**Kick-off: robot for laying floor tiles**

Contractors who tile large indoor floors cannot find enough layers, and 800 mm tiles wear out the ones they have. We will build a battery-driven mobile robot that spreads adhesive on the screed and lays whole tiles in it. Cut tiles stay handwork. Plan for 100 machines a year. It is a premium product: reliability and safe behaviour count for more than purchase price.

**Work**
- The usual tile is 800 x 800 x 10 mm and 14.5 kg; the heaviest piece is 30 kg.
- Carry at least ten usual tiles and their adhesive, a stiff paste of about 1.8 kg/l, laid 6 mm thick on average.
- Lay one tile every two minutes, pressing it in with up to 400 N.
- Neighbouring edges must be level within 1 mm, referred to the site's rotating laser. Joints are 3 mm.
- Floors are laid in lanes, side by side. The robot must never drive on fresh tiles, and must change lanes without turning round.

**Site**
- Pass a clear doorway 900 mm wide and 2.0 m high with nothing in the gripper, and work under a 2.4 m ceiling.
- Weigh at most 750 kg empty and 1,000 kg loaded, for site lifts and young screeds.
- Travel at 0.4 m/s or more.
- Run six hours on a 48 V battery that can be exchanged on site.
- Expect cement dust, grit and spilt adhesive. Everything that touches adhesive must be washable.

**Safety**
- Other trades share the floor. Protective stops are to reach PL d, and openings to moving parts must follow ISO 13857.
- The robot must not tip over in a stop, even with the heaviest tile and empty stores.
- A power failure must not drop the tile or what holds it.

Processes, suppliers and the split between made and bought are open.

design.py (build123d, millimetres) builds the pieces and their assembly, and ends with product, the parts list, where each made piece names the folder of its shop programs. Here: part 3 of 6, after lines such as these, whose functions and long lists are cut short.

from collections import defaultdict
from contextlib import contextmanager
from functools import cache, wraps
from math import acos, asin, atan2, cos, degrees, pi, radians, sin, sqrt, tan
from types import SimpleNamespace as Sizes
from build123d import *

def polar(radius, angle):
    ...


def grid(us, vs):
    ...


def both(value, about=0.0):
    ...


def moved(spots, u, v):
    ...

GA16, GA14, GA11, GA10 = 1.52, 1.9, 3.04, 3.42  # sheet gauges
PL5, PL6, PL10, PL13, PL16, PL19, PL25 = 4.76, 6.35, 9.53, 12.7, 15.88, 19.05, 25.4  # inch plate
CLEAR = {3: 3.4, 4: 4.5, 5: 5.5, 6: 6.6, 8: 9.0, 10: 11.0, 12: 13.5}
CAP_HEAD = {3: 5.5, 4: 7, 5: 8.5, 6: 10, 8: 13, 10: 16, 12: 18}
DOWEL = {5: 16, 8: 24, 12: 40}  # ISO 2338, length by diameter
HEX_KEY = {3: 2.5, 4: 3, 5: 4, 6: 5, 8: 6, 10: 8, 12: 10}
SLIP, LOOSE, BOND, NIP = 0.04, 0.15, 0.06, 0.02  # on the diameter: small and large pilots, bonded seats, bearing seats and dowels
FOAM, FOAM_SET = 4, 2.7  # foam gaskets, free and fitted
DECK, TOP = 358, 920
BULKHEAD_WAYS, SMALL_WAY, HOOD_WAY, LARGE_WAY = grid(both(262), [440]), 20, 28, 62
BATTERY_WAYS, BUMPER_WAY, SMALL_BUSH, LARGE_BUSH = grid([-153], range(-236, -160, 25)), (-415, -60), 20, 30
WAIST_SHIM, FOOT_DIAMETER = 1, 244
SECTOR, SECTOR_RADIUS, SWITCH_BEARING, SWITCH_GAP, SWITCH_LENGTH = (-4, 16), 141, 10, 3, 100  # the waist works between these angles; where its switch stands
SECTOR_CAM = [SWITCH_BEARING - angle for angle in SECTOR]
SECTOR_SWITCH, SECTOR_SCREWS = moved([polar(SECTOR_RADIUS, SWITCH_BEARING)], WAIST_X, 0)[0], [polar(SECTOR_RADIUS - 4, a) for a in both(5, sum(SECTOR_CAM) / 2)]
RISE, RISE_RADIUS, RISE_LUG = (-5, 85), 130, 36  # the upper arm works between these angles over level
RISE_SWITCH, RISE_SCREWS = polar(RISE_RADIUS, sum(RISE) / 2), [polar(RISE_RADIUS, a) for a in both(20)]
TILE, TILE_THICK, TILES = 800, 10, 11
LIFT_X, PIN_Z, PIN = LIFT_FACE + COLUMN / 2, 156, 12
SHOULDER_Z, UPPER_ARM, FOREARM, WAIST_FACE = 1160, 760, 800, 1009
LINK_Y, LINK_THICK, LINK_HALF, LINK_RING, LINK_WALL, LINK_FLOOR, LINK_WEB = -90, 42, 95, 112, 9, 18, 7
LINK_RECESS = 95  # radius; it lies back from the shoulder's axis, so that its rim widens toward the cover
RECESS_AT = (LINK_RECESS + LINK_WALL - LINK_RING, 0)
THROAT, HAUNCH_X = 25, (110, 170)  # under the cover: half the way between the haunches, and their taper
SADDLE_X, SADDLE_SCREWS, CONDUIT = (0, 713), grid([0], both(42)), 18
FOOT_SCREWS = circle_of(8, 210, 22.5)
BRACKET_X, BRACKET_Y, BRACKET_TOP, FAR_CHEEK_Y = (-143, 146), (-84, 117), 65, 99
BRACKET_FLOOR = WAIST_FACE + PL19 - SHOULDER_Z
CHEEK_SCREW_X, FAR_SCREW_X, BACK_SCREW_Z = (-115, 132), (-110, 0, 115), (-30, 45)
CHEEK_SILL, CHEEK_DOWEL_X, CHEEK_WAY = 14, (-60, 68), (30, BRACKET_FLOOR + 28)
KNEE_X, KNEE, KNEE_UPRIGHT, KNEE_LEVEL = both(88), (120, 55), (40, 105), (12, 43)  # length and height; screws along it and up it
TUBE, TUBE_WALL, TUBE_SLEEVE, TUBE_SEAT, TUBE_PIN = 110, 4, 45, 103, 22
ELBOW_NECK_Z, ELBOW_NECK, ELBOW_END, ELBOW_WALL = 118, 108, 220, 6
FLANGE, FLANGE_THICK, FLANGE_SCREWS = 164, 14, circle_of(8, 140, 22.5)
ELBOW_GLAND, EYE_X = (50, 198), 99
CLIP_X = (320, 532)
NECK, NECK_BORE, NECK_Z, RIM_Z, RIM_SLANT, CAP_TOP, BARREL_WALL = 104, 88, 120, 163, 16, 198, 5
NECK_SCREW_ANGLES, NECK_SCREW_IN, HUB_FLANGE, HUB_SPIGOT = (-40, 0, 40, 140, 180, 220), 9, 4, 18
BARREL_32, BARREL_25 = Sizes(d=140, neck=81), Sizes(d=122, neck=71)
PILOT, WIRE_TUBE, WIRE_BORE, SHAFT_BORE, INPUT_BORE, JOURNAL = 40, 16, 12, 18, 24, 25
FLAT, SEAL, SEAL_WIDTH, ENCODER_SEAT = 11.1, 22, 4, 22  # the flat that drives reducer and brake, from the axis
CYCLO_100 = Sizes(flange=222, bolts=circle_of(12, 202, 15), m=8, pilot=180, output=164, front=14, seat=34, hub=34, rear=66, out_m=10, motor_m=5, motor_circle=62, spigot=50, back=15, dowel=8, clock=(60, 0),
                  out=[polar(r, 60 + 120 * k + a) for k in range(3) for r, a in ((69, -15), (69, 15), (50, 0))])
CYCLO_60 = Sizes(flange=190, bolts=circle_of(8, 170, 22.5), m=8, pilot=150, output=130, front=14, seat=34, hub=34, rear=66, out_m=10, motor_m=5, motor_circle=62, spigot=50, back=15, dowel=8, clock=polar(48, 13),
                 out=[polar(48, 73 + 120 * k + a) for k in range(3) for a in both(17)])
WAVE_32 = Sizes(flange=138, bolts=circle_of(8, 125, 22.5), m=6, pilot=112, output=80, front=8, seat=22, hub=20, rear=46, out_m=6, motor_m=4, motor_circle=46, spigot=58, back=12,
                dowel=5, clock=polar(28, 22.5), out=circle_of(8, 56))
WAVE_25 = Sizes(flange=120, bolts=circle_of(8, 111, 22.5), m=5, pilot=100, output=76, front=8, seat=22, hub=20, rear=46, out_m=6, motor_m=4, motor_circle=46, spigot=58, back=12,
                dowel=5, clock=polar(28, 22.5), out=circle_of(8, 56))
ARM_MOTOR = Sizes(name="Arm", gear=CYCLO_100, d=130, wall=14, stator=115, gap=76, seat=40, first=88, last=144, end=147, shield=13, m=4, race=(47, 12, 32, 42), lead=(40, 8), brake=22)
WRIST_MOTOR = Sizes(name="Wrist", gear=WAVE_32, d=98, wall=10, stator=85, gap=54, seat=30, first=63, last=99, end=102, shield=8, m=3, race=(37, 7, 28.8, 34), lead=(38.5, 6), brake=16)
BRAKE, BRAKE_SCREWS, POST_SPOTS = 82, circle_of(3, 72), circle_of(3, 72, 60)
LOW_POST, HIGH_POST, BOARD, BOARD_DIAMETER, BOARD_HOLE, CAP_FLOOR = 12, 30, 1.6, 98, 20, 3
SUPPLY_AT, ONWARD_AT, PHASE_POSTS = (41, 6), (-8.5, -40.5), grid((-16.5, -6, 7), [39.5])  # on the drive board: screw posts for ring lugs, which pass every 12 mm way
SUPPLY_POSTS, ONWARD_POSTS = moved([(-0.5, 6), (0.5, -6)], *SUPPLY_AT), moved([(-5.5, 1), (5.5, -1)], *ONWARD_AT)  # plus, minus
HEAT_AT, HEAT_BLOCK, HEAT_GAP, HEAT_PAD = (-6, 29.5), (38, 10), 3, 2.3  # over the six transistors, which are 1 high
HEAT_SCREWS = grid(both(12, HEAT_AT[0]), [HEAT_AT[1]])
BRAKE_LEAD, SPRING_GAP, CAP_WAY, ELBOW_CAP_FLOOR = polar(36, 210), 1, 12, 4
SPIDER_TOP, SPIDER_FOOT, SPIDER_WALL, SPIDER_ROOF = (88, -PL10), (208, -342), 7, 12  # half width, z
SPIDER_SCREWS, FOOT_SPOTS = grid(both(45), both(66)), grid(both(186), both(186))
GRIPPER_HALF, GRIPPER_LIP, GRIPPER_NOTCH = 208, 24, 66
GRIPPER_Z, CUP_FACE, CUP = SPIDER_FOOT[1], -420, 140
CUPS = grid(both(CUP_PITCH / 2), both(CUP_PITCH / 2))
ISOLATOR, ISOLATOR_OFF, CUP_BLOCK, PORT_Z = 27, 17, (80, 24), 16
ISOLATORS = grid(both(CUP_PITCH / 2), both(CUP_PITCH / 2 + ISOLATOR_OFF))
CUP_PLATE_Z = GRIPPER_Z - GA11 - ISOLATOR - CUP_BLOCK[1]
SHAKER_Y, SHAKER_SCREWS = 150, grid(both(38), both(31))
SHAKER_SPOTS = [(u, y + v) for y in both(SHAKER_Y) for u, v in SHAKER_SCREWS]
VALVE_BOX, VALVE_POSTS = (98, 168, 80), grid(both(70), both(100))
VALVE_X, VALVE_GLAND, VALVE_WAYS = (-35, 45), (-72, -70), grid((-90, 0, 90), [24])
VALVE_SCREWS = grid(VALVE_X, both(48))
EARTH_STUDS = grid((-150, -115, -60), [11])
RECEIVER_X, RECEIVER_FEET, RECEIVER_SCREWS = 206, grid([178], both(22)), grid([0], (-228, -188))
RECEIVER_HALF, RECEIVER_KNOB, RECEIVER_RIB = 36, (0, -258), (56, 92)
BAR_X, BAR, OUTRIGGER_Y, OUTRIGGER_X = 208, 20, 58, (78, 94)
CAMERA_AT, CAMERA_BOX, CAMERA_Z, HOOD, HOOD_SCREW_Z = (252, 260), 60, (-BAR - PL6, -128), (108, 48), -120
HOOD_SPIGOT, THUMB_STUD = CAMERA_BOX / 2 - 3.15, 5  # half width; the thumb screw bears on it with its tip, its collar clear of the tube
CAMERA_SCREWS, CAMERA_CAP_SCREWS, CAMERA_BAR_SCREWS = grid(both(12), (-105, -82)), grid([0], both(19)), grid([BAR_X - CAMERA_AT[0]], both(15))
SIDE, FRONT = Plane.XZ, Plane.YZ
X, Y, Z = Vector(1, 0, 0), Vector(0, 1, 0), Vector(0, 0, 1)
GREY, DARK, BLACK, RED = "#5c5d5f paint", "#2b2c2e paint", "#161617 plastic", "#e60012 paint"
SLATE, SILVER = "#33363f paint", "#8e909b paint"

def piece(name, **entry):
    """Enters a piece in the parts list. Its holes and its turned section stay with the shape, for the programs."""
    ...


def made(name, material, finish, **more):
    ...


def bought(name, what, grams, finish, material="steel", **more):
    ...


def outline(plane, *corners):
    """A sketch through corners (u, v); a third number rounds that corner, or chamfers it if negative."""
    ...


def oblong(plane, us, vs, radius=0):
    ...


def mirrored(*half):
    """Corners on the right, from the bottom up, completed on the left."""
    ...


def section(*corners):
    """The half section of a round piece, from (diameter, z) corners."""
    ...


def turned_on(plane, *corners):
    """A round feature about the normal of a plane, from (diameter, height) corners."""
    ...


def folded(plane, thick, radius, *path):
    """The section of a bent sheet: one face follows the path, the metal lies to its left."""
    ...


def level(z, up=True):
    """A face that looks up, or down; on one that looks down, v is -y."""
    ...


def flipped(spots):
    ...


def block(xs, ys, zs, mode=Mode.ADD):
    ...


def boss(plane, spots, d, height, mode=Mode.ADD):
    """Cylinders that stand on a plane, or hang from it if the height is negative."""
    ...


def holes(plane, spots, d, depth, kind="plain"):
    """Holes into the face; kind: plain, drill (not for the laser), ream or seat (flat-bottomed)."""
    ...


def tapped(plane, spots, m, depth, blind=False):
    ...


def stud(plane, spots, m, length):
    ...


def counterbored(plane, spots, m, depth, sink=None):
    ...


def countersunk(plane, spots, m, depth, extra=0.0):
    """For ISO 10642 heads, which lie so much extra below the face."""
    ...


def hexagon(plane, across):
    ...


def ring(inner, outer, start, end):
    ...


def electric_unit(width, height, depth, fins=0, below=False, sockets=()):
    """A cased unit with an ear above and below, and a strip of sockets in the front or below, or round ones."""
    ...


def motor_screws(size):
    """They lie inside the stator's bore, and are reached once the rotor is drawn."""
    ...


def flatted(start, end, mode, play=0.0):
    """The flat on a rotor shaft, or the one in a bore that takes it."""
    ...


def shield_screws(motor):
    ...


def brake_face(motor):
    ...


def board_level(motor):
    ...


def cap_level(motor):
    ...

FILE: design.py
def motor_housing(motor):
    with BuildPart() as housing:
        face, (race, width, _, shoulder) = motor.gear.rear, motor.race
        floor, spigot = face + motor.wall, motor.gear.spigot - SLIP
        revolve(section((shoulder, face - 3), (spigot, face - 3, -0.5), (spigot, face), (motor.d, face, -1), (motor.d, motor.end, -0.5), (motor.stator + BOND, motor.end, -0.5),
                        (motor.stator + BOND, motor.first), (motor.stator - 5, motor.first), (motor.stator - 5, floor), (race + NIP, floor, -0.5), (race + NIP, floor - width), (shoulder, floor - width)), Axis.Z)
        start = face - 3 * (spigot > motor.gear.motor_circle)
        holes(level(start, False), motor_screws(motor.gear), CLEAR[motor.gear.motor_m], floor - start, "drill")
        tapped(level(motor.end), shield_screws(motor), motor.m, 4 * motor.m - 2, blind=True)
    return housing.part


def end_shield(motor):
    with BuildPart() as shield:
        (race, width, _, shoulder), lip, back = motor.race, motor.end - 2, brake_face(motor)
        seat, floor, way = race + NIP, lip + width + SPRING_GAP, shoulder - 2  # the rear bearing slides against its spring
        revolve(section((seat, lip, -0.5), (motor.stator, lip, -0.5), (motor.stator, motor.end), (motor.d, motor.end), (motor.d, back, -0.5), (way, back), (way, floor), (seat, floor)), Axis.Z)
        holes(level(back), shield_screws(motor), CLEAR[motor.m], back - lip, "drill")
        holes(level(back), [(0, motor.lead[0])], motor.lead[1], back - lip, "drill")  # the motor's leads
        tapped(level(back), BRAKE_SCREWS, 4, back - lip)
    return shield.part


def shaft_steps(motor):
    """Diameter, start and end of each step: input seat, journal, collar, rotor seat, journal, brake and encoder seats."""
    front, floor, back = motor.gear.hub + SEAL_WIDTH + 2, motor.gear.rear + motor.wall, brake_face(motor)
    steps = [(INPUT_BORE - NIP, motor.gear.rear - 3), (JOURNAL + 0.01, floor), (28, motor.first), (motor.seat + 4, motor.first + 4), (motor.seat - BOND, motor.last - 2),
             (28, motor.end - 2), (JOURNAL + 0.01, back - 2), (INPUT_BORE - NIP, back + motor.brake + 1), (ENCODER_SEAT - NIP, back + motor.brake + 8)]
    return [(d, start, end) for (d, end), start in zip(steps, [front] + [z for _, z in steps])]


def shaft_flats(motor):
    return [(start, end) for d, start, end in shaft_steps(motor) if d == INPUT_BORE - NIP]


def rotor_shaft(motor):
    with BuildPart() as shaft:
        corners = [(d, z) for d, *ends in shaft_steps(motor) for z in ends]
        revolve(section((SHAFT_BORE, corners[0][1]), (*corners[0], -0.5), *corners[1:-1], (*corners[-1], -0.5), (SHAFT_BORE, corners[-1][1])), Axis.Z)
        for start, end in shaft_flats(motor):
            flatted(start, end, Mode.SUBTRACT)
    return shaft.part


def stator(motor):
    """Laminations with a winding head at each end."""
    with BuildPart() as part:
        d, bore, first, last = motor.stator, motor.gap, motor.first, motor.last
        revolve(section((bore + 3, first), (d, first, -0.5), (d, last - 5), (d - 3, last - 5), (d - 3, last, 1), (bore + 3, last, 1), (bore + 3, last - 5), (bore, last - 5), (bore, first + 5), (bore + 3, first + 5)), Axis.Z)
    return part.part


ARM_FRAMELESS = "frameless servo motor 115 x 56, 48 V 1800 W, 10 Nm at 36 A, 14 Nm at 50 A"
WRIST_FRAMELESS = "frameless servo motor 85 x 36, 48 V 550 W, 2.6 Nm at 12 A, 6 Nm at 28 A"
ARM_BEARING, WRIST_BEARING = "ball bearing 6005-2RS, 25 x 47 x 12", "ball bearing 6805-2RS, 25 x 37 x 7"
DISC_BRAKE, WRIST_BRAKE = "spring-applied disc brake 10 Nm with release screws, 48 V 12 W", "spring-applied disc brake 2.5 Nm with release screws, 48 V 6 W"


@made("Arm motor housing", "aluminium 6061-T6", "#2b2c2e anodised aluminium")
def make_arm_motor_housing():
    return motor_housing(ARM_MOTOR)


@made("Wrist motor housing", "aluminium 6061-T6", "aluminium")
def make_wrist_motor_housing():
    return motor_housing(WRIST_MOTOR)


@made("Arm end shield", "aluminium 6061-T6", "aluminium")
def make_arm_end_shield():
    return end_shield(ARM_MOTOR)


@made("Wrist end shield", "aluminium 6061-T6", "aluminium")
def make_wrist_end_shield():
    return end_shield(WRIST_MOTOR)


@made("Arm rotor shaft", "steel C45", "steel")
def make_arm_rotor_shaft():
    return rotor_shaft(ARM_MOTOR)


@made("Wrist rotor shaft", "steel C45", "steel")
def make_wrist_rotor_shaft():
    return rotor_shaft(WRIST_MOTOR)


@made("Arm wire tube", "aluminium 6061-T6", "#4a4b48 anodised aluminium")
def make_arm_wire_tube():
    return ring(WIRE_BORE, WIRE_TUBE, 0, board_level(ARM_MOTOR) + 10)


@made("Wrist wire tube", "aluminium 6061-T6", "#4a4b48 anodised aluminium")
def make_wrist_wire_tube():
    return ring(WIRE_BORE, WIRE_TUBE, 0, board_level(WRIST_MOTOR) + 10)


@bought("Arm stator", ARM_FRAMELESS, 1900, "copper")
def make_arm_stator():
    return stator(ARM_MOTOR)


@bought("Wrist stator", WRIST_FRAMELESS, 560, "copper")
def make_wrist_stator():
    return stator(WRIST_MOTOR)


@bought("Arm rotor", ARM_FRAMELESS, 800, "steel")
def make_arm_rotor():
    return ring(ARM_MOTOR.seat, ARM_MOTOR.gap - 1, ARM_MOTOR.first + 4, ARM_MOTOR.last - 4)


@bought("Wrist rotor", WRIST_FRAMELESS, 230, "steel")
def make_wrist_rotor():
    return ring(WRIST_MOTOR.seat, WRIST_MOTOR.gap - 1, WRIST_MOTOR.first + 4, WRIST_MOTOR.last - 4)


def ball_track(d, width):
    return [(d, width / 2 - 2), (d + 4, width / 2), (d, width / 2 + 2)]


def outer_ring(motor):
    with BuildPart() as part:
        race, width, inner, shoulder = motor.race
        revolve(section((inner + 0.2, 0.3), (shoulder - 1, 0.3), (shoulder - 1, 0), (race, 0), (race, width), (shoulder - 1, width), (shoulder - 1, width - 0.3), (inner + 0.2, width - 0.3),
                        *ball_track(inner + 0.2, width)[::-1]), Axis.Z)
    return part.part


def inner_ring(motor):
    with BuildPart() as part:
        _, width, inner, _ = motor.race
        revolve(section((JOURNAL, 0), (inner, 0), *ball_track(inner, width), (inner, width), (JOURNAL, width)), Axis.Z)
    return part.part


@bought("Arm bearing outer", ARM_BEARING, 52, "steel")
def make_arm_bearing_outer():
    return outer_ring(ARM_MOTOR)


@bought("Arm bearing inner", ARM_BEARING, 28, "steel")
def make_arm_bearing_inner():
    return inner_ring(ARM_MOTOR)


@bought("Wrist bearing outer", WRIST_BEARING, 14, "steel")
def make_wrist_bearing_outer():
    return outer_ring(WRIST_MOTOR)


@bought("Wrist bearing inner", WRIST_BEARING, 8, "steel")
def make_wrist_bearing_inner():
    return inner_ring(WRIST_MOTOR)

def bowed_washer(motor):
    with BuildPart() as washer:
        radius, thick, low = motor.race[0] / 2 - 0.3, 0.4, -0.3
        with BuildSketch(SIDE):
            with BuildLine():
                ThreePointArc((-radius, low), (0, SPRING_GAP - thick), (radius, low))
                ThreePointArc((-radius, low + thick), (0, SPRING_GAP), (radius, low + thick))
                for x in both(radius):
                    Line((x, low), (x, low + thick))
            make_face()
        extrude(amount=radius, both=True)
        boss(level(-1), [(0, 0)], 2 * radius - 0.1, 3, Mode.INTERSECT)
        boss(level(-1), [(0, 0)], motor.race[3] - 1.5, 3, Mode.SUBTRACT)
    return washer.part


@bought("Arm bearing spring", "preload spring washer for a 47 mm bearing seat", 1.2, "blackened steel", "spring steel", flexible=True)
def make_arm_bearing_spring():
    return bowed_washer(ARM_MOTOR)


@bought("Wrist bearing spring", "preload spring washer for a 37 mm bearing seat", 0.6, "blackened steel", "spring steel", flexible=True)
def make_wrist_bearing_spring():
    return bowed_washer(WRIST_MOTOR)


@bought("Tube seal", "rotary shaft seal 16 x 22 x 4", 2, "black rubber", "rubber NBR")
def make_tube_seal():
    """Sits in the reducer's input and runs on the wire tube, so that no grease gets to the brake and the board."""
    with BuildPart() as seal:
        revolve(section((19.5, 0), (SEAL + 0.04, 0, -0.3), (SEAL + 0.04, SEAL_WIDTH), (17.5, SEAL_WIDTH), (WIRE_TUBE + SLIP, 1.2), (17, 0.6), (18.5, 2.8), (19.5, 2.8)), Axis.Z)
    return seal.part


def brake_body(length):
    with BuildPart() as brake:
        revolve(section((34, 0), (BRAKE, 0), (BRAKE, length, -0.5), (34, length), (34, 7.2), (62, 7.2), (62, 2.8), (34, 2.8)), Axis.Z)
        block(both(5), (34, BRAKE / 2), (0, length), Mode.SUBTRACT)  # way for the motor's leads
        holes(level(length), BRAKE_SCREWS, CLEAR[4], length)
        tapped(level(length), POST_SPOTS, 3, 8)
    return brake.part


def brake_disc(length):
    """Its hub slides onto the shaft's flat, between the journal and the encoder."""
    with BuildPart() as disc:
        end = length + 0.8
        revolve(section((INPUT_BORE, -2), (30, -2), (30, 3), (60, 3), (60, 7), (30, 7), (30, end), (INPUT_BORE, end)), Axis.Z)
        flatted(-2, end, Mode.ADD, NIP)
    return disc.part


@bought("Brake", DISC_BRAKE, 520, "blackened steel")
def make_brake():
    return brake_body(ARM_MOTOR.brake)


@bought("Brake disc", DISC_BRAKE, 90, "steel")
def make_brake_disc():
    return brake_disc(ARM_MOTOR.brake)


@bought("Wrist brake", WRIST_BRAKE, 370, "blackened steel")
def make_wrist_brake():
    return brake_body(WRIST_MOTOR.brake)


@bought("Wrist brake disc", WRIST_BRAKE, 75, "steel")
def make_wrist_brake_disc():
    return brake_disc(WRIST_MOTOR.brake)


def hub_side(bore):
    """Where the set screw stands in an encoder's hub, which is 5 thick."""
    return Plane((0, -bore / 2 - 5, 3), X, -Y)


@bought("Motor encoder", "absolute reflective optical encoder disc 56 x 22 on an aluminium hub", 18, "chrome", "aluminium")
def make_motor_encoder():
    """It has no magnet, so the chip 5 above it sees the output's ring alone."""
    with BuildPart() as disc:
        revolve(section((ENCODER_SEAT, 0), (32, 0), (32, 6), (56, 6), (56, 8), (ENCODER_SEAT, 8)), Axis.Z)
        tapped(hub_side(ENCODER_SEAT), [(0, 0)], 3, 5.2)
    return disc.part


@bought("Output encoder", "absolute magnetic encoder ring 26 x 16, two poles, N42, on its hub", 10, DARK)
def make_output_encoder():
    with BuildPart() as disc:
        revolve(section((WIRE_TUBE + BOND, 0), (26, 0), (26, 6), (WIRE_TUBE + BOND, 6)), Axis.Z)
        tapped(hub_side(WIRE_TUBE), [(0, 0)], 3, 5.2)
    return disc.part


def hex_post(length):
    with BuildPart() as post:
        extrude(hexagon(Plane.XY, 5), length)
        stud(Plane.XY, [(0, 0)], 3, 6)
        tapped(level(length), [(0, 0)], 3, 8)
    return post.part


@bought("Short standoff", "hexagon standoff M3 x 12, male and female", 2, "brass", "brass")
def make_short_standoff():
    return hex_post(LOW_POST)


@bought("Long standoff", "hexagon standoff M3 x 30, male and female", 5, "brass", "brass")
def make_long_standoff():
    return hex_post(HIGH_POST)


@made("Drive board", "FR4", "green")
def make_drive_board():
    with BuildPart() as board:
        Cylinder(BOARD_DIAMETER / 2, BOARD, align=(Align.CENTER, Align.CENTER, Align.MIN))
        holes(level(BOARD), [(0, 0)], BOARD_HOLE, BOARD)
        holes(level(BOARD), POST_SPOTS + PHASE_POSTS + SUPPLY_POSTS + ONWARD_POSTS, 3.2, BOARD)
    return board.part


@made("Heat block", "aluminium 6061-T6", "aluminium")
def make_heat_block():
    """Leads the inverter's 17 W at 36 A into the cap, which then runs 35 K over the air."""
    with BuildPart() as sink:
        block(both(HEAT_BLOCK[0] / 2, HEAT_AT[0]), both(HEAT_BLOCK[1] / 2, HEAT_AT[1]), (HEAT_GAP - HIGH_POST, 0))
        tapped(Plane.XY, HEAT_SCREWS, 4, 10, blind=True)
    return sink.part


@bought("Heat pad", "self-adhesive thermal gap pad 38 x 10, 6 W/mK", 3, "#8fa3b8 rubber", "silicone")
def make_heat_pad():
    with BuildPart() as pad:
        block(both(HEAT_BLOCK[0] / 2, HEAT_AT[0]), both(HEAT_BLOCK[1] / 2, HEAT_AT[1]), (-HEAT_PAD, 0))
    return pad.part


@made("Motor cap", "aluminium 6061-T6", "#2b2c2e anodised aluminium")
def make_motor_cap():
    with BuildPart() as cap:
        mouth, floor, bore = ARM_MOTOR.end - 5, cap_level(ARM_MOTOR), ARM_MOTOR.d + 1.6
        revolve(section((bore, mouth, -0.6), (bore + 6, mouth), (bore + 6, floor + CAP_FLOOR, -1.5), (0, floor + CAP_FLOOR), (0, floor), (bore, floor)), Axis.Z)
        holes(level(floor + CAP_FLOOR), HEAT_SCREWS, CLEAR[4], CAP_FLOOR, "drill")
        holes(level(floor + CAP_FLOOR), POST_SPOTS, CLEAR[3], CAP_FLOOR, "drill")
        holes(level(floor + CAP_FLOOR), [(0, 0), SUPPLY_AT], CAP_WAY, CAP_FLOOR, "drill")
    return cap.part


@bought("Cap seal", "self-adhesive foam sealing tape 3 x 1.2", 1, "black rubber", "foam")
def make_cap_seal():
    return ring(ARM_MOTOR.d + BOND, ARM_MOTOR.d + 2.4, *both(1.5, ARM_MOTOR.end))


# ======================================================================== waist, shoulder and upper arm
@made("Waist base", "aluminium 6061-T6", "#606163 paint")
def make_waist_base():
    with BuildPart() as base:
        size = CYCLO_100
        seat, rim = WAIST_FACE - size.seat - TOP - WAIST_SHIM, WAIST_FACE - 5 - TOP - WAIST_SHIM
        revolve(section((size.pilot, -4), (size.pilot + 8, -4, -0.5), (size.pilot + 8, 0), (FOOT_DIAMETER + 8, 0, -1), (FOOT_DIAMETER + 8, seat, -1.5), (FOOT_DIAMETER, seat),
                        (FOOT_DIAMETER, rim, -1), (size.flange + 4, rim, -1), (size.flange + 4, seat), (size.pilot, seat, -1)), Axis.Z)
        tapped(level(seat), size.bolts, size.m, 18, blind=True)
        tapped(level(0, False), FOOT_SCREWS, 12, 23, blind=True)
    return base.part


@bought("Waist shim", "steel-filled epoxy putty for bedding machines", 45, DARK, "resin")
def make_waist_shim():
    """The base is set into it and levelled, and the screws are tightened once it has cured: it takes up what welding has done to the tower plate."""
    with BuildPart() as shim:
        add(ring(CYCLO_100.pilot + 8.6, FOOT_DIAMETER + 8, 0, WAIST_SHIM))
        holes(level(WAIST_SHIM), FOOT_SCREWS, CLEAR[12], WAIST_SHIM)
    return shim.part


CHEEK_Y = LINK_Y + CYCLO_100.seat + PL25 / 2
KNEE_FEET, KNEE_SCREWS = grid(KNEE_X, [CHEEK_Y + PL25 / 2 + u for u in KNEE_UPRIGHT]), grid(KNEE_X, [BRACKET_FLOOR + z for z in KNEE_LEVEL])


@made("Shoulder plate", "aluminium 6061-T6", "#67686a paint")
def make_shoulder_plate():
    with BuildPart() as plate:
        extrude(oblong(Plane.XY, BRACKET_X, BRACKET_Y, 2), PL19)
        holes(level(PL19), [(0, 0)], PILOT, PL19, "seat")
        counterbored(level(PL19), CYCLO_100.out, 10, PL19)
        holes(level(PL19), [CYCLO_100.clock], 8 - NIP, PL19, "ream")
        holes(level(PL19), grid(CHEEK_DOWEL_X, [CHEEK_Y]), 8 - NIP, PL19, "ream")
        tapped(level(PL19), grid(CHEEK_SCREW_X, [CHEEK_Y]), 10, PL19)
        counterbored(level(0, False), grid(FAR_SCREW_X, [-FAR_CHEEK_Y - PL16 / 2]), 8, PL19)
        counterbored(level(0, False), flipped(KNEE_FEET), 10, PL19)
        tapped(level(PL19), SECTOR_SCREWS, 5, PL19)
    return plate.part


@made("Shoulder knee", "aluminium 6061-T6", "#58595b paint")
def make_shoulder_knee():
    """Two of these brace the cheek under the motor: 800 Nm across it puts 9 kN on a screw."""
    with BuildPart() as knee:
        length, height = KNEE
        extrude(outline(Plane.XY, (0, 0), (length, 0), (length, 32, 4), (45, height, 10), (0, height)), PL19)
        tapped(Plane((0, 0, PL19 / 2), Y, -X), grid(KNEE_LEVEL, [0]), 10, 24, blind=True)
        tapped(Plane((0, 0, PL19 / 2), X, -Y), grid(KNEE_UPRIGHT, [0]), 10, 24, blind=True)
    return knee.part


def cam_arc(radius, ends, thick, screws):
    with BuildSketch() as arc:
        Circle(radius + 12)
        Circle(radius - 12, mode=Mode.SUBTRACT)
        Polygon((0, 0), polar(2 * radius, min(ends)), polar(2 * radius, max(ends)), align=None, mode=Mode.INTERSECT)
        Rectangle(4 * radius, 2 * LINK_HALF, mode=Mode.INTERSECT)
    extrude(arc.sketch, -thick)
    countersunk(level(-thick, False), flipped(screws), 5, thick, 0.2)


@made("Sector cam", "mild steel S235", "#58595b paint")
def make_sector_cam():
    """Stays over its switch while the arm points ahead; a stop from full speed ends 17 degrees beyond it."""
    with BuildPart() as cam:
        cam_arc(SECTOR_RADIUS, SECTOR_CAM, PL10, SECTOR_SCREWS)
    return cam.part


@made("Rise cam", "mild steel S235", "#58595b paint")
def make_rise_cam():
    """Lies on the back of the upper link, and leaves its switch before the arm comes upright."""
    with BuildPart() as cam:
        cam_arc(RISE_RADIUS, both((RISE[1] - RISE[0]) / 2), PL5, RISE_SCREWS)
    return cam.part


def back_screw_holes(thick):
    tapped(Plane((BRACKET_X[0], 0, thick / 2), Y, -X), grid(BACK_SCREW_Z, [0]), 6, 12.5, blind=True)


@made("Shoulder cheek", "aluminium 6061-T6", "#6c6d6f paint")
def make_shoulder_cheek():
    with BuildPart() as cheek:
        (rear, front), sill, rim = BRACKET_X, BRACKET_FLOOR + CHEEK_SILL, CYCLO_100.flange / 2 + 1
        with BuildSketch() as shape:
            Circle(rim)
            Polygon((rear, BRACKET_FLOOR), (front, BRACKET_FLOOR), (front, sill), (rim, sill), (rim, 0), (0, BRACKET_TOP), (rear, BRACKET_TOP), align=None)
            for inside in ((rim, sill, 0), (-rim + 20, BRACKET_TOP, 0)):
                fillet(shape.vertices().sort_by_distance(inside)[0], 7)
            SlotCenterPoint(tuple(0.8 * v for v in RISE_SWITCH), RISE_SWITCH, RISE_LUG)  # lug for the switch
            fillet([v for v in shape.vertices() if v.Y > 0 and v.X > 50 and abs(Vector(v).length - rim) < 0.01], 7)
        extrude(amount=PL25)
        extrude(oblong(Plane.XY, both(15, CHEEK_SCREW_X[0]), (sill, sill + 54), 6), PL25, mode=Mode.SUBTRACT)
        holes(level(PL25), [(0, 0)], CYCLO_100.pilot, PL25, "seat")
        tapped(level(PL25), CYCLO_100.bolts, 8, PL25)
        tapped(level(PL25), [RISE_SWITCH], 18, PL25)
        counterbored(level(PL25), KNEE_SCREWS, 10, PL25)
        holes(Plane((0, BRACKET_TOP, PL25 / 2), X, Y), [(CHEEK_SCREW_X[0], 0)], 17, BRACKET_TOP - sill - 54, "drill")  # way for screw and driver
        holes(Plane((0, BRACKET_FLOOR, PL25 / 2), X, -Y), grid(CHEEK_SCREW_X, [0]), CLEAR[10], CHEEK_SILL, "drill")
        for x in CHEEK_DOWEL_X:
            foot = Plane((x, BRACKET_FLOOR, PL25 / 2), X, -Y)
            holes(foot, [(0, 0)], 8 + NIP, 14, "ream")
            revolve(*turned_on(foot, (0, -14), (7.8, -14), (0, -16.3)), mode=Mode.SUBTRACT)
        back_screw_holes(PL25)
    return cheek.part


@made("Far cheek", "aluminium 6061-T6", "#58595b paint")
def make_far_cheek():
    with BuildPart() as cheek:
        rear, front = BRACKET_X
        extrude(outline(Plane.XY, (rear, BRACKET_FLOOR), (front, BRACKET_FLOOR), (front, BRACKET_TOP, 3), (50, BRACKET_TOP + 22, 40), (-50, BRACKET_TOP + 22, 40), (rear, BRACKET_TOP)), PL16)
        holes(level(PL16), [(0, 0)], ARM_MOTOR.d + 10, PL16)
        holes(level(PL16), [CHEEK_WAY], SMALL_BUSH, PL16)
        tapped(Plane((0, BRACKET_FLOOR, PL16 / 2), X, -Y), grid(FAR_SCREW_X, [0]), 8, 17, blind=True)
        back_screw_holes(PL16)
    return cheek.part


BACK_SCREWS = grid((CHEEK_Y, FAR_CHEEK_Y + PL16 / 2), BACK_SCREW_Z)


@made("Shoulder back", "aluminium 6061-T6", "#58595b paint")
def make_shoulder_back():
    with BuildPart() as back:
        extrude(oblong(Plane.XY, (CHEEK_Y - PL25 / 2, FAR_CHEEK_Y + PL16 + 2), (BRACKET_FLOOR, BRACKET_TOP)), PL10)
        holes(level(PL10), BACK_SCREWS, CLEAR[6], PL10, "drill")
    return back.part


def link_outline(plane):
    with BuildSketch(plane) as sketch:
        Circle(LINK_RING)
        with Locations((UPPER_ARM, 0)):
            Circle(LINK_HALF)
        Rectangle(UPPER_ARM, 2 * LINK_HALF, align=(Align.MIN, Align.CENTER))
        fillet([v for v in sketch.vertices() if 20 < v.X < LINK_RING], 40)
    return sketch.sketch


def link_channel(plane):
    """The shoulder's recess and the conduits' channel. The recess's rim widens into two solid haunches, which carry the cover's welded end."""
    inside, (start, end) = LINK_HALF - LINK_WALL, HAUNCH_X
    half = [(0, THROAT), (start, THROAT), (end, inside), (UPPER_ARM, inside)]
    with BuildSketch(plane) as sketch:
        with Locations(RECESS_AT):
            Circle(LINK_RECESS)
        with Locations((UPPER_ARM, 0)):
            Circle(inside)
        Polygon(*flipped(half), *half[::-1], align=None)
        fillet([v for v in sketch.vertices() if 0 < v.X < end + 1], 12)
    return sketch.sketch


def link_pockets():  # lightened on both sides of a rib
    return [oblong(level(LINK_WEB), xs, both(LINK_HALF - LINK_WALL - 3), 15) for xs in ((HAUNCH_X[1], 380), (392, 665))]


ELBOW_DOWEL, SPOT_FACE = moved(flipped([CYCLO_60.clock]), UPPER_ARM, 0)[0], (26, 1)


@made("Upper link", "aluminium 6061-T6", "#555658 paint")
def make_upper_link():
    with BuildPart() as link:
        extrude(link_outline(Plane.XY), LINK_THICK)
        extrude(link_channel(level(LINK_FLOOR)), LINK_THICK, mode=Mode.SUBTRACT)
        for pocket in link_pockets():
            extrude(pocket, LINK_FLOOR, mode=Mode.SUBTRACT)
        floor = level(LINK_FLOOR)
        holes(level(0, False), [(0, 0), (UPPER_ARM, 0)], PILOT, LINK_FLOOR, "seat")
        counterbored(floor, CYCLO_100.out + moved(flipped(CYCLO_60.out), UPPER_ARM, 0), 10, LINK_FLOOR)
        holes(floor, [CYCLO_100.clock, ELBOW_DOWEL], 8 - NIP, LINK_FLOOR, "ream")
        boss(floor, [ELBOW_DOWEL], SPOT_FACE[0], -SPOT_FACE[1], Mode.SUBTRACT)
        tapped(level(0, False), RISE_SCREWS, 5, 8, blind=True)
        tapped(floor, [spot for x in SADDLE_X for spot in moved(SADDLE_SCREWS, x, 0)], 5, LINK_FLOOR)
    return link.part


@made("Link cover", "aluminium 5052-H32", "#58595b paint")
def make_link_cover():
    """Welded to both walls and across both haunches, and dressed flush, it closes the link to a box."""
    with BuildPart() as cover:
        extrude(outline(Plane.XY, (62, -LINK_HALF), (745, -LINK_HALF), (745, -76), (701, -54, 10), (701, 62, 10), (745, LINK_HALF), (62, LINK_HALF), (88, 46, 60), (88, -46, 60)), PL5)
    return cover.part


@made("Conduit saddle", "ASA", BLACK)
def make_conduit_saddle():
    with BuildPart() as saddle:
        height = CONDUIT + 7
        extrude(outline(FRONT, *mirrored((CONDUIT + 2, CONDUIT + 1.5, 8), (CONDUIT + 2, 0), (49, 0), (49, 12), (25, 12, 3), (25, height, 7))), 10, both=True)
        holes(level(12), SADDLE_SCREWS, CLEAR[5], 12, "drill")
    return saddle.part


# ======================================================================== elbow and forearm
ELBOW_SIDE = Plane((0, 0, ELBOW_NECK_Z), Y, X)
GLAND_FACE = Plane((ELBOW_GLAND[0], 100, ELBOW_GLAND[1]), X, Y)
EYE_FACE = Plane((EYE_X, 1.5 - FLANGE / 2, ELBOW_NECK_Z), X, -Y)


def elbow_outside(more=0):
    """Drum, flanged neck and gland boss, with so much more on the three faces that are milled."""
    size, end = CYCLO_60, ELBOW_NECK + more
    boss(level(size.seat - more), [(0, 0)], size.flange, ELBOW_END - size.seat + 2 * more)
    revolve(*turned_on(ELBOW_SIDE, (0, 0), (124, 0), (124, 80, 8), (FLANGE, 90, 3), (FLANGE, end), (0, end)))
    revolve(*turned_on(GLAND_FACE, (0, -50), (41, -50), (37, 0, 2), (0, 0)))
    block((EYE_X - 14, end), (-FLANGE, EYE_FACE.origin.Y), both(20, ELBOW_NECK_Z), Mode.SUBTRACT)


def elbow_room(bore, neck, past):
    """The cored room, with the two bores at these diameters."""
    size, inside = CYCLO_60, CYCLO_60.flange - 2 * ELBOW_WALL
    knee = size.seat + 24 - 16 * (size.pilot - bore) / (inside - size.pilot)
    revolve(*turned_on(Plane.XY, (0, size.seat - past), (bore, size.seat - past), (bore, knee), (inside, size.seat + 40, 10), (inside, ELBOW_END + past), (0, ELBOW_END + past)), mode=Mode.SUBTRACT)
    boss(ELBOW_SIDE, [(0, 0)], neck, ELBOW_NECK + past, Mode.SUBTRACT)


@made("Elbow housing", "aluminium A356", DARK)
def make_elbow_housing():
    with BuildPart() as housing:
        size = CYCLO_60
        elbow_outside()
        elbow_room(size.pilot, TUBE - 6, 1)
        holes(ELBOW_SIDE.offset(ELBOW_NECK), [(0, 0)], TUBE, 6, "seat")  # seats and holes
        tapped(ELBOW_SIDE.offset(ELBOW_NECK), FLANGE_SCREWS, 8, 13, blind=True)
        tapped(level(size.seat, False), size.bolts, size.m, 17, blind=True)
        tapped(EYE_FACE, [(0, 0)], 8, 15, blind=True)
        holes(GLAND_FACE, [(0, 0)], 23.5, 42, "drill")
        tapped(GLAND_FACE, [(0, 0)], 25, 12)
    return housing.part


@made("Elbow cap", "aluminium 6061-T6", "#77787a paint")
def make_elbow_cap():
    with BuildPart() as cap:
        d, posts = CYCLO_60.flange, cap_level(ARM_MOTOR)
        top = posts + ELBOW_CAP_FLOOR
        revolve(section((0, top), (d, top, -1.5), (d, ELBOW_END + FOAM_SET, -0.5), (d - 12, ELBOW_END + FOAM_SET), (d - 16, posts), (0, posts)), Axis.Z)
        holes(level(top), POST_SPOTS, CLEAR[3], ELBOW_CAP_FLOOR, "drill")
        holes(level(top), HEAT_SCREWS, CLEAR[4], ELBOW_CAP_FLOOR, "drill")
    return cap.part


@made("Elbow gasket", "foam", "black rubber")
def make_elbow_gasket():
    with BuildPart() as gasket:
        with BuildSketch():
            Circle(CYCLO_60.flange / 2 - 0.5)
            Circle(CYCLO_60.flange / 2 - ELBOW_WALL, mode=Mode.SUBTRACT)
        extrude(amount=FOAM)
    return gasket.part


@bought("Eye bolt", "lifting eye bolt DIN 580 M8", 60, "zinc steel")
def make_eye_bolt():
    with BuildPart() as eye:
        revolve(section((0, 0), (17, 0), (17, 4), (10, 12), (0, 12)), Axis.Z)
        with Locations(Pos(0, 0, 25) * Rot(90, 0, 0)):
            Torus(14, 3.6)
        stud(Plane.XY, [(0, 0)], 8, 13)
    return eye.part


TUBE_X = (ELBOW_NECK + FLANGE_THICK + 12, FOREARM - BARREL_32.neck - 10)
TUBE_BORE = TUBE - 2 * TUBE_WALL
FOREARM_Y = LINK_Y + ELBOW_NECK_Z


def radial(diameter, z):
    """The faces of the six radial screws round a neck whose axis is z."""
    return [Plane((*polar(diameter / 2, a), z), Z, (*polar(1, a), 0)) for a in NECK_SCREW_ANGLES]


def cross_pins(z, fit, diameter, bore, way=Y):
    """Two dowels clock each bonded joint, and would carry the wrist without the bond; above and below the tube."""
    for side in (-1, 1):
        holes(Plane(way * (side * diameter / 2) + Z * z, Z, way * side), [(0, 0)], 5 + fit, (diameter - bore) / 2 + 0.2, "ream")


@made("Forearm flange", "aluminium 6061-T6", DARK)
def make_forearm_flange():
    with BuildPart() as flange:
        collar, sleeve = TUBE_X[0] - ELBOW_NECK, TUBE_SEAT - 0.2
        revolve(section((90, -4), (TUBE - LOOSE, -4, -0.6), (TUBE - LOOSE, 0), (FLANGE, 0, -0.6), (FLANGE, FLANGE_THICK, -1.5), (TUBE + 6, FLANGE_THICK), (TUBE + 6, collar, -2.5), (sleeve, collar),
                        (sleeve, collar + TUBE_SLEEVE, -1), (90, collar + TUBE_SLEEVE)), Axis.Z)
        holes(level(0, False), FLANGE_SCREWS, CLEAR[8], FLANGE_THICK, "drill")
        cross_pins(collar + TUBE_PIN, NIP, sleeve, 90)
    return flange.part


@made("Forearm tube", "aluminium 6061-T6", "#2b2d34 anodised aluminium")
def make_forearm_tube():
    with BuildPart() as tube:
        start, end = TUBE_X
        first, last = start + TUBE_SLEEVE + 2, end - TUBE_SLEEVE - 2
        revolve(section((TUBE_SEAT, start), (TUBE, start), (TUBE, end), (TUBE_SEAT, end), (TUBE_SEAT, last), (TUBE_BORE, last), (TUBE_BORE, first), (TUBE_SEAT, first)), Axis.Z)
        for z in (start + TUBE_PIN, end - TUBE_PIN):
            cross_pins(z, -NIP, TUBE, TUBE_SEAT)
        tapped(Plane((0, -TUBE / 2, 0), Z, -Y), [(x - 14, 0) for x in CLIP_X], 4, TUBE_WALL + 0.2)
    return tube.part


@made("Forearm plug", "aluminium 6061-T6", "#2b2d34 anodised aluminium")
def make_forearm_plug():
    with BuildPart() as plug:
        sleeve, spigot = TUBE_SEAT - 0.2, NECK_BORE - SLIP
        revolve(section((70, -HUB_SPIGOT), (spigot, -HUB_SPIGOT, -0.6), (spigot, 0), (TUBE, 0, -2.5), (TUBE, 10), (sleeve, 10), (sleeve, 10 + TUBE_SLEEVE, -1), (90, 10 + TUBE_SLEEVE), (90, 16), (70, 6)), Axis.Z)
        for face in radial(NECK_BORE, -NECK_SCREW_IN):
            tapped(face, [(0, 0)], 5, 9.3)
        cross_pins(10 + TUBE_PIN, NIP, sleeve, 90, X)
    return plug.part


GUARD_SCREWS = [(u, v) for u, v in FLANGE_SCREWS if u > 60]


@made("Loop guard", "aluminium 5052-H32", "#96979a paint")
def make_loop_guard():
    """Keeps the lower conduit loop off the flange; x is across the arm, y up."""
    with BuildPart() as guard:
        extrude(folded(Plane((0, -146, 0), Z, Y), PL5, 6, (PL5, 40), (PL5, 98), (-48, 98)), 240)
        block((87, 110), (-88, 100), (-60, PL5), Mode.SUBTRACT)
        extrude(outline(Plane.XY, (30, -75), (54, -50, 10), (55, 0), (54, 50, 10), (64, 100), (30, 100)), PL5, mode=Mode.SUBTRACT)
        boss(Plane.XY, [(0, 0)], TUBE + 8, PL5, Mode.SUBTRACT)
        holes(level(PL5), GUARD_SCREWS, CLEAR[8], PL5)
    return guard.part


@bought("Conduit clip", "conduit clip 18 mm with saddle foot", 8, BLACK, "PA6")
def make_conduit_clip():
    with BuildPart() as clip:
        block((-21, 6), both(7), (-TUBE / 2 - 3, -TUBE / 2 + 1))
        block(both(6), both(5), (-68, -TUBE / 2))
        boss(FRONT.offset(-6), [(0, -77)], CONDUIT + 6, 12)
        boss(FRONT.offset(-6), [(0, -77)], CONDUIT + 1, 12, Mode.SUBTRACT)
        boss(FRONT.offset(-22), [(0, 0)], TUBE, 30, Mode.SUBTRACT)
        holes(level(-TUBE / 2 - 3, False), [(-14, 0)], CLEAR[4], 4)
    return clip.part


# ======================================================================== wrist
NECK_SIDE = Plane((0, 0, NECK_Z), Y, X)
RIM = Plane(Location((0, 0, RIM_Z), (0, -RIM_SLANT, 0)))


def barrel_outside(barrel, front, top, neck):
    """Barrel and neck with the blend between them."""
    with BuildPart() as body:
        boss(level(front), [(0, 0)], barrel.d, top - front)
        boss(NECK_SIDE, [(0, 0)], NECK, neck)
        fillet([e for e in body.edges() if e.geom_type not in (GeomType.LINE, GeomType.CIRCLE)], 5)
    return body.part


def barrel_room(barrel, size, bore, past):
    """The cored room, with the reducer's seat at this diameter."""
    inside = barrel.d - 2 * BARREL_WALL
    knee = size.seat + 19 - 11 * (size.pilot - bore) / (inside - size.pilot)
    revolve(*turned_on(Plane.XY, (0, size.seat - past), (bore, size.seat - past), (bore, knee), (inside, size.seat + 30, 8), (inside, CAP_TOP + past), (0, CAP_TOP + past)), mode=Mode.SUBTRACT)
    boss(NECK_SIDE, [(0, 0)], NECK_BORE - 5, barrel.neck + past, Mode.SUBTRACT)


def wrist_housing(barrel, size):
    outside = barrel_outside(barrel, size.seat, CAP_TOP, barrel.neck)
    with BuildPart() as housing:
        add(outside)
        barrel_room(barrel, size, size.pilot, 1)
        split(bisect_by=RIM, keep=Keep.BOTTOM)
        holes(NECK_SIDE.offset(barrel.neck), [(0, 0)], NECK_BORE, HUB_SPIGOT + 1, "seat")  # seats and holes
        tapped(level(size.seat, False), size.bolts, size.m, 13, blind=True)
        for face in radial(NECK, barrel.neck - NECK_SCREW_IN):
            countersunk(Plane(NECK_SIDE.location * face.location), [(0, 0)], 5, 9, 0.4)
    return housing.part


@made("Wrist housing", "aluminium A356", SLATE)
def make_wrist_housing():
    return wrist_housing(BARREL_32, WAVE_32)


@made("Tool housing", "aluminium A356", SLATE)
def make_tool_housing():
    return wrist_housing(BARREL_25, WAVE_25)


def wrist_cap(barrel):
    with BuildPart() as cap:
        d, low, posts = barrel.d, RIM_Z - 30, cap_level(WRIST_MOTOR)
        revolve(section((d - 6, low), (d, low), (d, CAP_TOP - 5, 13), (d / 3, CAP_TOP + 2, 100), (0, CAP_TOP + 2), (0, CAP_TOP - 1), (d / 3, CAP_TOP - 1, 97), (d - 6, CAP_TOP - 7.6, 10)), Axis.Z)
        split(bisect_by=RIM.offset(FOAM_SET), keep=Keep.TOP)
        boss(level(posts), POST_SPOTS, 11, CAP_TOP - 2 - posts)
        counterbored(level(CAP_TOP + 2), POST_SPOTS, 3, CAP_TOP + 2 - posts, CAP_TOP + 2 - CAP_FLOOR - posts)
    return cap.part


@made("Wrist cap", "resin", RED)
def make_wrist_cap():
    return wrist_cap(BARREL_32)


@made("Tool cap", "resin", RED)
def make_tool_cap():
    return wrist_cap(BARREL_25)


def cap_gasket(barrel):
    with BuildPart() as gasket:
        with BuildSketch():
            for radius, mode in ((barrel.d / 2 - 0.5, Mode.ADD), (barrel.d / 2 - BARREL_WALL, Mode.SUBTRACT)):
                Ellipse(radius / cos(radians(RIM_SLANT)), radius, mode=mode)
        extrude(amount=FOAM)
    return gasket.part


@made("Wrist gasket", "foam", "black rubber")
def make_wrist_gasket():
    return cap_gasket(BARREL_32)


@made("Tool gasket", "foam", "black rubber")
def make_tool_gasket():
    return cap_gasket(BARREL_25)


@made("Wrist hub", "aluminium 6061-T6", "#1d1e22 anodised aluminium")
def make_wrist_hub():
    with BuildPart() as hub:
        spigot, end = NECK_BORE - SLIP, -HUB_FLANGE - HUB_SPIGOT
        revolve(section((PILOT, 0, -0.5), (NECK - 2, 0, -0.5), (NECK - 2, -HUB_FLANGE), (spigot, -HUB_FLANGE), (spigot, end, -0.6), (70, end, -0.5), (70, -8), (PILOT, -8)), Axis.Z)
        holes(level(0), WAVE_32.out, CLEAR[6], 8, "drill")
        holes(level(0), [WAVE_32.clock], 5 - NIP, 8, "ream")
        for face in radial(NECK_BORE, -HUB_FLANGE - NECK_SCREW_IN):
            tapped(face, [(0, 0)], 5, 9.3)
    return hub.part


# ======================================================================== gripper
@made("Tool plate", "aluminium 6061-T6", SLATE)
def make_tool_plate():
    with BuildPart() as plate:
        extrude(oblong(Plane.XY, (-80, 104), both(80), 14), -PL10)
        holes(Plane.XY, [(0, 0)], PILOT + 0.3, PL10)
        holes(Plane.XY, WAVE_25.out, CLEAR[6], PL10, "drill")
        holes(Plane.XY, [WAVE_25.clock], 5 - NIP, PL10, "ream")
        holes(Plane.XY, SPIDER_SCREWS, CLEAR[8], PL10, "drill")
        tapped(Plane.XY, grid(OUTRIGGER_X, both(OUTRIGGER_Y)), 5, PL10)
    return plate.part


SPIDER_LEAN = (SPIDER_FOOT[0] - SPIDER_TOP[0]) / (SPIDER_TOP[1] - SPIDER_FOOT[1])


def spider_ring(z, inset=0.0):
    half = SPIDER_TOP[0] + SPIDER_LEAN * (SPIDER_TOP[1] - z) - inset
    return oblong(level(z), both(half), both(half), 17 + (z - SPIDER_FOOT[1]) * 0.06 - inset)


def spider_body(top, foot):
    """The four-legged pyramid between two heights, with an arch and its sunken border in each face."""
    pad, roof = SPIDER_FOOT[1] + 24, SPIDER_TOP[1] - SPIDER_ROOF
    with BuildPart() as room:
        loft([spider_ring(pad, SPIDER_WALL - 0.5), spider_ring(roof, SPIDER_WALL + 1.5)])
        fillet(room.edges().group_by(Axis.Z)[-1] + room.edges().group_by(Axis.Z)[0], 4)
    with BuildPart() as body:
        loft([spider_ring(foot), spider_ring(top)])
        add(room, mode=Mode.SUBTRACT)
        for turn in range(0, 360, 90):
            face = Plane(Rot(0, 0, turn) * Plane((0, -SPIDER_FOOT[0], SPIDER_FOOT[1]), X, (0, -1, SPIDER_LEAN)).location)
            arch = lambda plane, more, apex, r: outline(plane, *mirrored((178 + more, -20), (44 + 1.8 * more, apex, r)))
            extrude(arch(face.offset(1), 0, 263, 45), -80, mode=Mode.SUBTRACT)
            loft([arch(face.offset(-2.5), 5, 298, 58), arch(face.offset(0.3), 8, 304, 62)], ruled=True, mode=Mode.SUBTRACT)
        boss(level(foot), [(0, 0)], 476, pad + 4 - foot, Mode.SUBTRACT)  # leaves a solid pad in each foot
        boss(level(roof), [(0, 0)], 84, top - roof, Mode.SUBTRACT)
    return body.part


@made("Spider", "aluminium A356", RED)
def make_spider():
    body = spider_body(SPIDER_TOP[1], SPIDER_FOOT[1])
    with BuildPart() as spider:
        add(body)
        tapped(level(SPIDER_TOP[1]), SPIDER_SCREWS, 8, SPIDER_ROOF)
        tapped(level(SPIDER_FOOT[1], False), FOOT_SPOTS, 8, 15, blind=True)
    return spider.part


@made("Gripper frame", "aluminium 5052-H32", SILVER)
def make_gripper_frame():
    with BuildPart() as frame:
        flat = GRIPPER_HALF - 11
        extrude(oblong(Plane.XY, both(flat), both(flat)), -GA11)
        for turn, start in grid(range(0, 360, 90), (-flat, GRIPPER_NOTCH)):
            across = Plane(Rot(0, 0, turn) * SIDE.offset(start).location)
            extrude(folded(across, GA11, 4, (GRIPPER_HALF, -GRIPPER_LIP), (GRIPPER_HALF, 0), (flat, 0)), flat - GRIPPER_NOTCH)
        extrude(oblong(Plane.XY, both(55), (72, 118), 8), -GA11, mode=Mode.SUBTRACT)  # ways for hoses and leads, and all holes
        extrude(oblong(Plane.XY, both(55), (-118, -72), 8), -GA11, mode=Mode.SUBTRACT)
        holes(Plane.XY, FOOT_SPOTS + ISOLATORS, CLEAR[8], GA11)
        holes(Plane.XY, VALVE_POSTS + RECEIVER_FEET + VALVE_SCREWS, CLEAR[5], GA11)
    return frame.part


@made("Cup plate", "aluminium 5052-H32", SLATE)
def make_cup_plate():
    with BuildPart() as plate:
        extrude(oblong(Plane.XY, both(192), both(192), 8), -PL5)
        extrude(oblong(Plane.XY, both(135), both(105), 25), -PL5, mode=Mode.SUBTRACT)
        holes(Plane.XY, CUPS, CLEAR[12], PL5)
        holes(Plane.XY, SHAKER_SPOTS, CLEAR[5], PL5)
    return plate.part


CUP_PORT = Plane((0, -CUP_BLOCK[0] / 2, PORT_Z), X, -Y)


@made("Cup block", "aluminium 6061-T6", "#7f828e anodised aluminium")
def make_cup_block():
    with BuildPart() as holder:
        side, height = CUP_BLOCK
        extrude(oblong(Plane.XY, both(side / 2), both(side / 2), 5), height)
        holes(level(0, False), [(0, 0)], 10.3, PORT_Z + 3, "drill")  # vacuum passage and threads
        tapped(level(0, False), [(0, 0)], 12, 14)
        counterbored(level(0, False), [(0, -ISOLATOR_OFF)], 8, height)
        holes(CUP_PORT, [(0, 0)], 6.8, side / 2, "drill")
        tapped(CUP_PORT, [(0, 0)], 8, 10)
    return holder.part

@bought("Suction cup", "flat suction cup 140 mm, NBR, on its plate with hollow M12 stud", 190, "#25262b rubber", "rubber NBR")
def make_suction_cup():
    with BuildPart() as cup:
        lip = CUP_FACE - CUP_PLATE_Z + PL5
        revolve(section((0, 0), (CUP - 24, 0, 2), (CUP - 22, -9), (CUP, lip + 3), (CUP, lip), (CUP - 14, lip), (CUP - 34, -13), (0, -13)), Axis.Z)
        stud(level(0, False), [(0, 0)], 12, 17)
        holes(level(17), [(0, 0)], 6, 30)
    return cup.part


@bought("Isolator", "rubber mount 40 x 27, M8 sockets", 70, "#1b1b1d rubber", "rubber NR")
def make_isolator():
    with BuildPart() as mount:
        revolve(section((0, 0), (40, 0), (40, 3), (35, ISOLATOR / 2, 20), (40, ISOLATOR - 3), (40, ISOLATOR), (0, ISOLATOR)), Axis.Z)
        tapped(level(0, False), [(0, 0)], 8, 11)
        tapped(level(ISOLATOR), [(0, 0)], 8, 11)
    return mount.part


@bought("Hose fitting", "push-in fitting M8 with sealing ring, for 6 mm hose", 9, "nickel", "brass")
def make_hose_fitting():
    with BuildPart() as fitting:
        extrude(hexagon(Plane.XY, 12), 6)
        boss(level(6), [(0, 0)], 11, 8)
        stud(Plane.XY, [(0, 0)], 8, 8)
        holes(level(14), [(0, 0)], 4, 22)
    return fitting.part


@bought("Shaker", "vibration motor 24 V 30 W", 620, "#6f727d paint", "aluminium")
def make_shaker():
    with BuildPart() as shaker:
        revolve(*turned_on(Plane((0, 0, 25), Y, X), (0, -55), (46, -55, 6), (46, -22), (41, -22), (41, -16), (46, -16), (46, 16), (41, 16), (41, 22), (46, 22), (46, 55, 6), (0, 55)))
        block(both(45), both(38), (0, 5))
        holes(level(5), SHAKER_SCREWS, CLEAR[5], 5)
    return shaker.part


@made("Valve box", "aluminium 5052-H32", SILVER)
def make_valve_box():
    with BuildPart() as box:
        length, width, height = VALVE_BOX
        top, relief = height + GA14, 4.5
        extrude(folded(SIDE, GA14, 2, (length, 1), (length, top), (-length, top), (-length, 1)), width - relief, both=True)
        extrude(folded(FRONT, GA14, 2, (width, 1), (width, top), (-width, top), (-width, 1)), length - relief, both=True)
        holes(level(top), VALVE_POSTS, CLEAR[5], GA14)
        holes(level(top), [VALVE_GLAND], 25.5, GA14)
        holes(FRONT.offset(length), VALVE_WAYS, SMALL_WAY, GA14)
        holes(FRONT.offset(length), EARTH_STUDS, CLEAR[5], GA14)
    return box.part


@bought("Box post", "hexagon spacer M5 x 80, female at both ends", 14, "aluminium", "aluminium")
def make_box_post():
    with BuildPart() as post:
        extrude(hexagon(Plane.XY, 10), VALVE_BOX[2])
        tapped(level(VALVE_BOX[2]), [(0, 0)], 5, 12)
        tapped(level(0, False), [(0, 0)], 5, 12)
    return post.part


@bought("Valve block", "vacuum valve manifold 24 V 6 W with release valve and vacuum switch", 420, "aluminium", "aluminium")
def make_valve_block():
    return electric_unit(60, 80, 40, fins=3)


@bought("Gripper node", "I/O module 24 V with single-pair Ethernet uplink, two camera ports, tilt sensor and two 3 A motor outputs", 220, BLACK, "PA6")
def make_gripper_node():
    return electric_unit(56, 80, 34)


@made("Receiver bracket", "aluminium 5052-H32", SILVER)
def make_receiver_bracket():
    with BuildPart() as bracket:
        extrude(folded(SIDE, PL6, 10, (RECEIVER_X - 44, GRIPPER_Z), (RECEIVER_X, GRIPPER_Z), (RECEIVER_X, -168)), RECEIVER_HALF, both=True)
        holes(level(GRIPPER_Z + PL6), RECEIVER_FEET, CLEAR[5], PL6, "drill")
        holes(FRONT.offset(RECEIVER_X), RECEIVER_SCREWS, CLEAR[5], PL6, "drill")
        tapped(FRONT.offset(RECEIVER_X), [RECEIVER_KNOB], 6, PL6)
    return bracket.part


@made("Receiver rib", "aluminium 5052-H32", SILVER)
def make_receiver_rib():
    with BuildPart() as rib:
        (length, height), foot = RECEIVER_RIB, GRIPPER_Z + PL6 / 2
        extrude(outline(Plane.XY, (RECEIVER_X - length, foot), (RECEIVER_X - PL6 / 2, foot, 13), (RECEIVER_X - PL6 / 2, GRIPPER_Z + height), (RECEIVER_X - length, GRIPPER_Z + height, 4)), GA11)
    return rib.part


@bought("Laser receiver", "laser level receiver 24 V 2 W with M5 brass bushes", 380, BLACK, "ABS")
def make_laser_receiver():
    with BuildPart() as receiver:
        face = RECEIVER_X - PL6
        extrude(oblong(level(-246), (face - 52, face), both(48), 4), 76)
        tapped(FRONT.offset(face), RECEIVER_SCREWS, 5, 10)
    return receiver.part


@made("Outrigger", "aluminium 6061-T6", SLATE)
def make_outrigger():
    with BuildPart() as arm:
        extrude(oblong(Plane.XY, (OUTRIGGER_X[0] - 10, BAR_X + BAR / 2), both(12.5), 3), PL10)
        holes(level(PL10), grid((*OUTRIGGER_X, BAR_X), [0]), CLEAR[5], PL10, "drill")
    return arm.part


CAMERA_PLACES = [Location((CAMERA_AT[0], y, 0)) for y in both(CAMERA_AT[1])]


@made("Camera bar", "aluminium 6061-T6", SLATE)
def make_camera_bar():
    with BuildPart() as bar:
        block(both(BAR / 2), both(CAMERA_AT[1] + 28), (-BAR, 0))
        tapped(Plane.XY, grid([0], both(OUTRIGGER_Y) + both(CAMERA_AT[1])), 5, BAR)
        holes(Plane.XY, [(0, y + v) for y in both(CAMERA_AT[1]) for _, v in CAMERA_BAR_SCREWS], CLEAR[5], BAR, "drill")
    return bar.part


@made("Camera cap", "aluminium 6061-T6", SILVER)
def make_camera_cap():
    with BuildPart() as cap:
        top = level(-BAR)
        extrude(oblong(top, (BAR_X - BAR / 2 - CAMERA_AT[0], CAMERA_BOX / 2), both(CAMERA_BOX / 2), 3), -PL6)
        holes(top, [(0, 0)], 16, PL6)
        holes(top, CAMERA_CAP_SCREWS, CLEAR[3], PL6, "drill")
        tapped(top, CAMERA_BAR_SCREWS, 5, PL6)
    return cap.part


CAMERA_WALL = SIDE.offset(CAMERA_BOX / 2)


@made("Camera tube", "aluminium 6063-T6", SILVER)
def make_camera_tube():
    with BuildPart() as tube:
        top, bottom = CAMERA_Z
        extrude(oblong(level(bottom), both(CAMERA_BOX / 2), both(CAMERA_BOX / 2)), top - bottom)
        extrude(oblong(level(bottom), both(CAMERA_BOX / 2 - 3), both(CAMERA_BOX / 2 - 3)), top - bottom, mode=Mode.SUBTRACT)
        holes(CAMERA_WALL, CAMERA_SCREWS, CLEAR[3], 3, "drill")
        for side in (-1, 1):  # the tube serves both ends of the bar
            tapped(Plane((side * CAMERA_BOX / 2, 0, HOOD_SCREW_Z), Y, side * X), [(0, 0)], 5, 3)
    return tube.part


@bought("Camera", "GigE camera with lens, ring light and M12 plug, 24 V 4 W", 230, BLACK, "aluminium")
def make_camera():
    with BuildPart() as camera:
        top, inside = CAMERA_Z[0], CAMERA_BOX / 2 - 3
        block(both(20), (-inside, inside - 2), (top - 86, top))
        boss(level(top - 86), [(0, 0)], 34, -24)
        boss(level(top), [(0, 0)], 14, 22)
        tapped(CAMERA_WALL.offset(-3), CAMERA_SCREWS, 3, 7)
        tapped(level(top), CAMERA_CAP_SCREWS, 3, 8)
    return camera.part


@made("Camera hood", "resin", "#c4c5cc paint")
def make_camera_hood():
    with BuildPart() as hood:
        (mouth, height), neck, top = HOOD, CAMERA_BOX / 2, CAMERA_Z[1]
        square = lambda z, half: oblong(level(z), both(half), both(half), 1.5)
        loft([square(top - height, mouth / 2), square(top, neck)])
        extrude(square(top, HOOD_SPIGOT), 12)
        loft([square(top - height, mouth / 2 - 2.2), square(top - 2, neck - 5.2)], mode=Mode.SUBTRACT)
        extrude(square(top - 2, neck - 5.2), 14, mode=Mode.SUBTRACT)
    return hood.part


@bought("Tile", "porcelain floor tile 800 x 800 x 10", 14500, "#ececea paint", "ceramic", prop=True)
def make_tile():
    with BuildPart() as tile:
        extrude(oblong(Plane.XY, both(TILE / 2), both(TILE / 2)), TILE_THICK)
        chamfer(tile.edges().group_by(Axis.Z)[-1], 0.5)
    return tile.part


# ======================================================================== standard parts
SCREW_KINDS = {"Screw": "ISO4762", "Button screw": "ISO7380", "Sunk screw": "ISO10642"}


@cache
def make_screw(kind, m, length):
    with BuildPart() as screw:
        tip = min(0.12 * m, 0.6)
        if kind == "Screw":
            head, top, key = [(m, 0), (CAP_HEAD[m], 0), (CAP_HEAD[m], m, -0.1 * m)], m, HEX_KEY[m]
        elif kind == "Button screw":
            d = {3: 5.7, 4: 7.6, 5: 9.5, 6: 10.5, 8: 14}[m]
            head, top, key = [(m, 0), (d, 0), (d, 0.08 * m), (0.9 * d, 0.22 * m), (0.68 * d, 0.42 * m), (0.42 * d, 0.55 * m)], 0.55 * m, 0.6 * m
        else:
            head, top, key = [(m, -0.62 * m), (2.24 * m, 0)], 0, 0.6 * m
        revolve(outline(Plane.XZ, *[(c[0] / 2, *c[1:]) for c in [(0, -length), (m, -length, -tip), *head, (0, top)]]), Axis.Z)
        extrude(hexagon(level(top), key), -0.5 * m if kind == "Screw" else -0.38 * m, mode=Mode.SUBTRACT)
    return screw.part


def dowel(d):
    with BuildPart() as pin:
        revolve(section((0, 0), (d, 0, -d / 10), (d, DOWEL[d], -d / 10), (0, DOWEL[d])), Axis.Z)
    return pin.part


def lock_nut(m, across, height, insert):
    with BuildPart() as nut:
        extrude(hexagon(Plane.XY, across), height)
        boss(level(height), [(0, 0)], across - 0.5, insert)
        holes(level(height + insert), [(0, 0)], m, height + insert)
    return nut.part


@piece("Lock nut", bought="ISO7040 M5")
def make_lock_nut():
    return lock_nut(5, 8, 4.7, 1.5)


@piece("Small lock nut", bought="ISO10511 M4")
def make_small_lock_nut():
    return lock_nut(4, 7, 3.2, 1.8)


def set_screw(m, length):
    with BuildPart() as screw:
        revolve(section((0, -length), (m, -length, -m / 10), (m, 0), (0, 0)), Axis.Z)
        extrude(hexagon(Plane.XY, m / 2), -0.39 * length, mode=Mode.SUBTRACT)
    return screw.part


@piece("Set screw", bought="ISO4026 M6x10")
def make_set_screw():
    return set_screw(6, 10)


@piece("Encoder screw", bought="ISO4026 M3x5")
def make_encoder_screw():
    return set_screw(3, 5)


@bought("Lift pin", "locating pin 12 x 40 with pull knob", 85, "stainless steel", "stainless steel 304")
def make_lift_pin():
    with BuildPart() as pin:
        revolve(section((0, -26), (26, -26, 3), (26, -16, 3), (10, -16), (10, -4), (18, -4), (18, 0), (PIN, 0), (PIN, DOWEL[PIN], -1.2), (0, DOWEL[PIN])), Axis.Z)
    return pin.part


@piece("Arm dowel", bought="ISO2338 8x24")
def make_arm_dowel():
    return dowel(8)


@piece("Wrist dowel", bought="ISO2338 5x16")
def make_wrist_dowel():
    return dowel(5)


def diamond_pin(d):
    """Round below z = 0, where it is pressed in. Above, only two lands on y are left, so it gives along x."""
    pin, half, land = dowel(d), DOWEL[d] / 2, d / 8
    with BuildPart() as diamond:
        with Locations((0, 0, -half)):
            add(pin)
        for side in (-1, 1):
            extrude(outline(Plane.XY, *[(side * u, v) for u, v in ((land, -d / 2), (d, -d / 2), (d, d / 2), (land, d / 2), (0.4 * d, 0))]), half, mode=Mode.SUBTRACT)
    return diamond.part


@bought("Arm diamond pin", "diamond dowel pin 8 x 24, shank m6, hardened and ground", 8, "steel")
def make_arm_diamond_pin():
    return diamond_pin(8)


@bought("Wrist diamond pin", "diamond dowel pin 5 x 16, shank m6, hardened and ground", 2, "steel")
def make_wrist_diamond_pin():
    return diamond_pin(5)
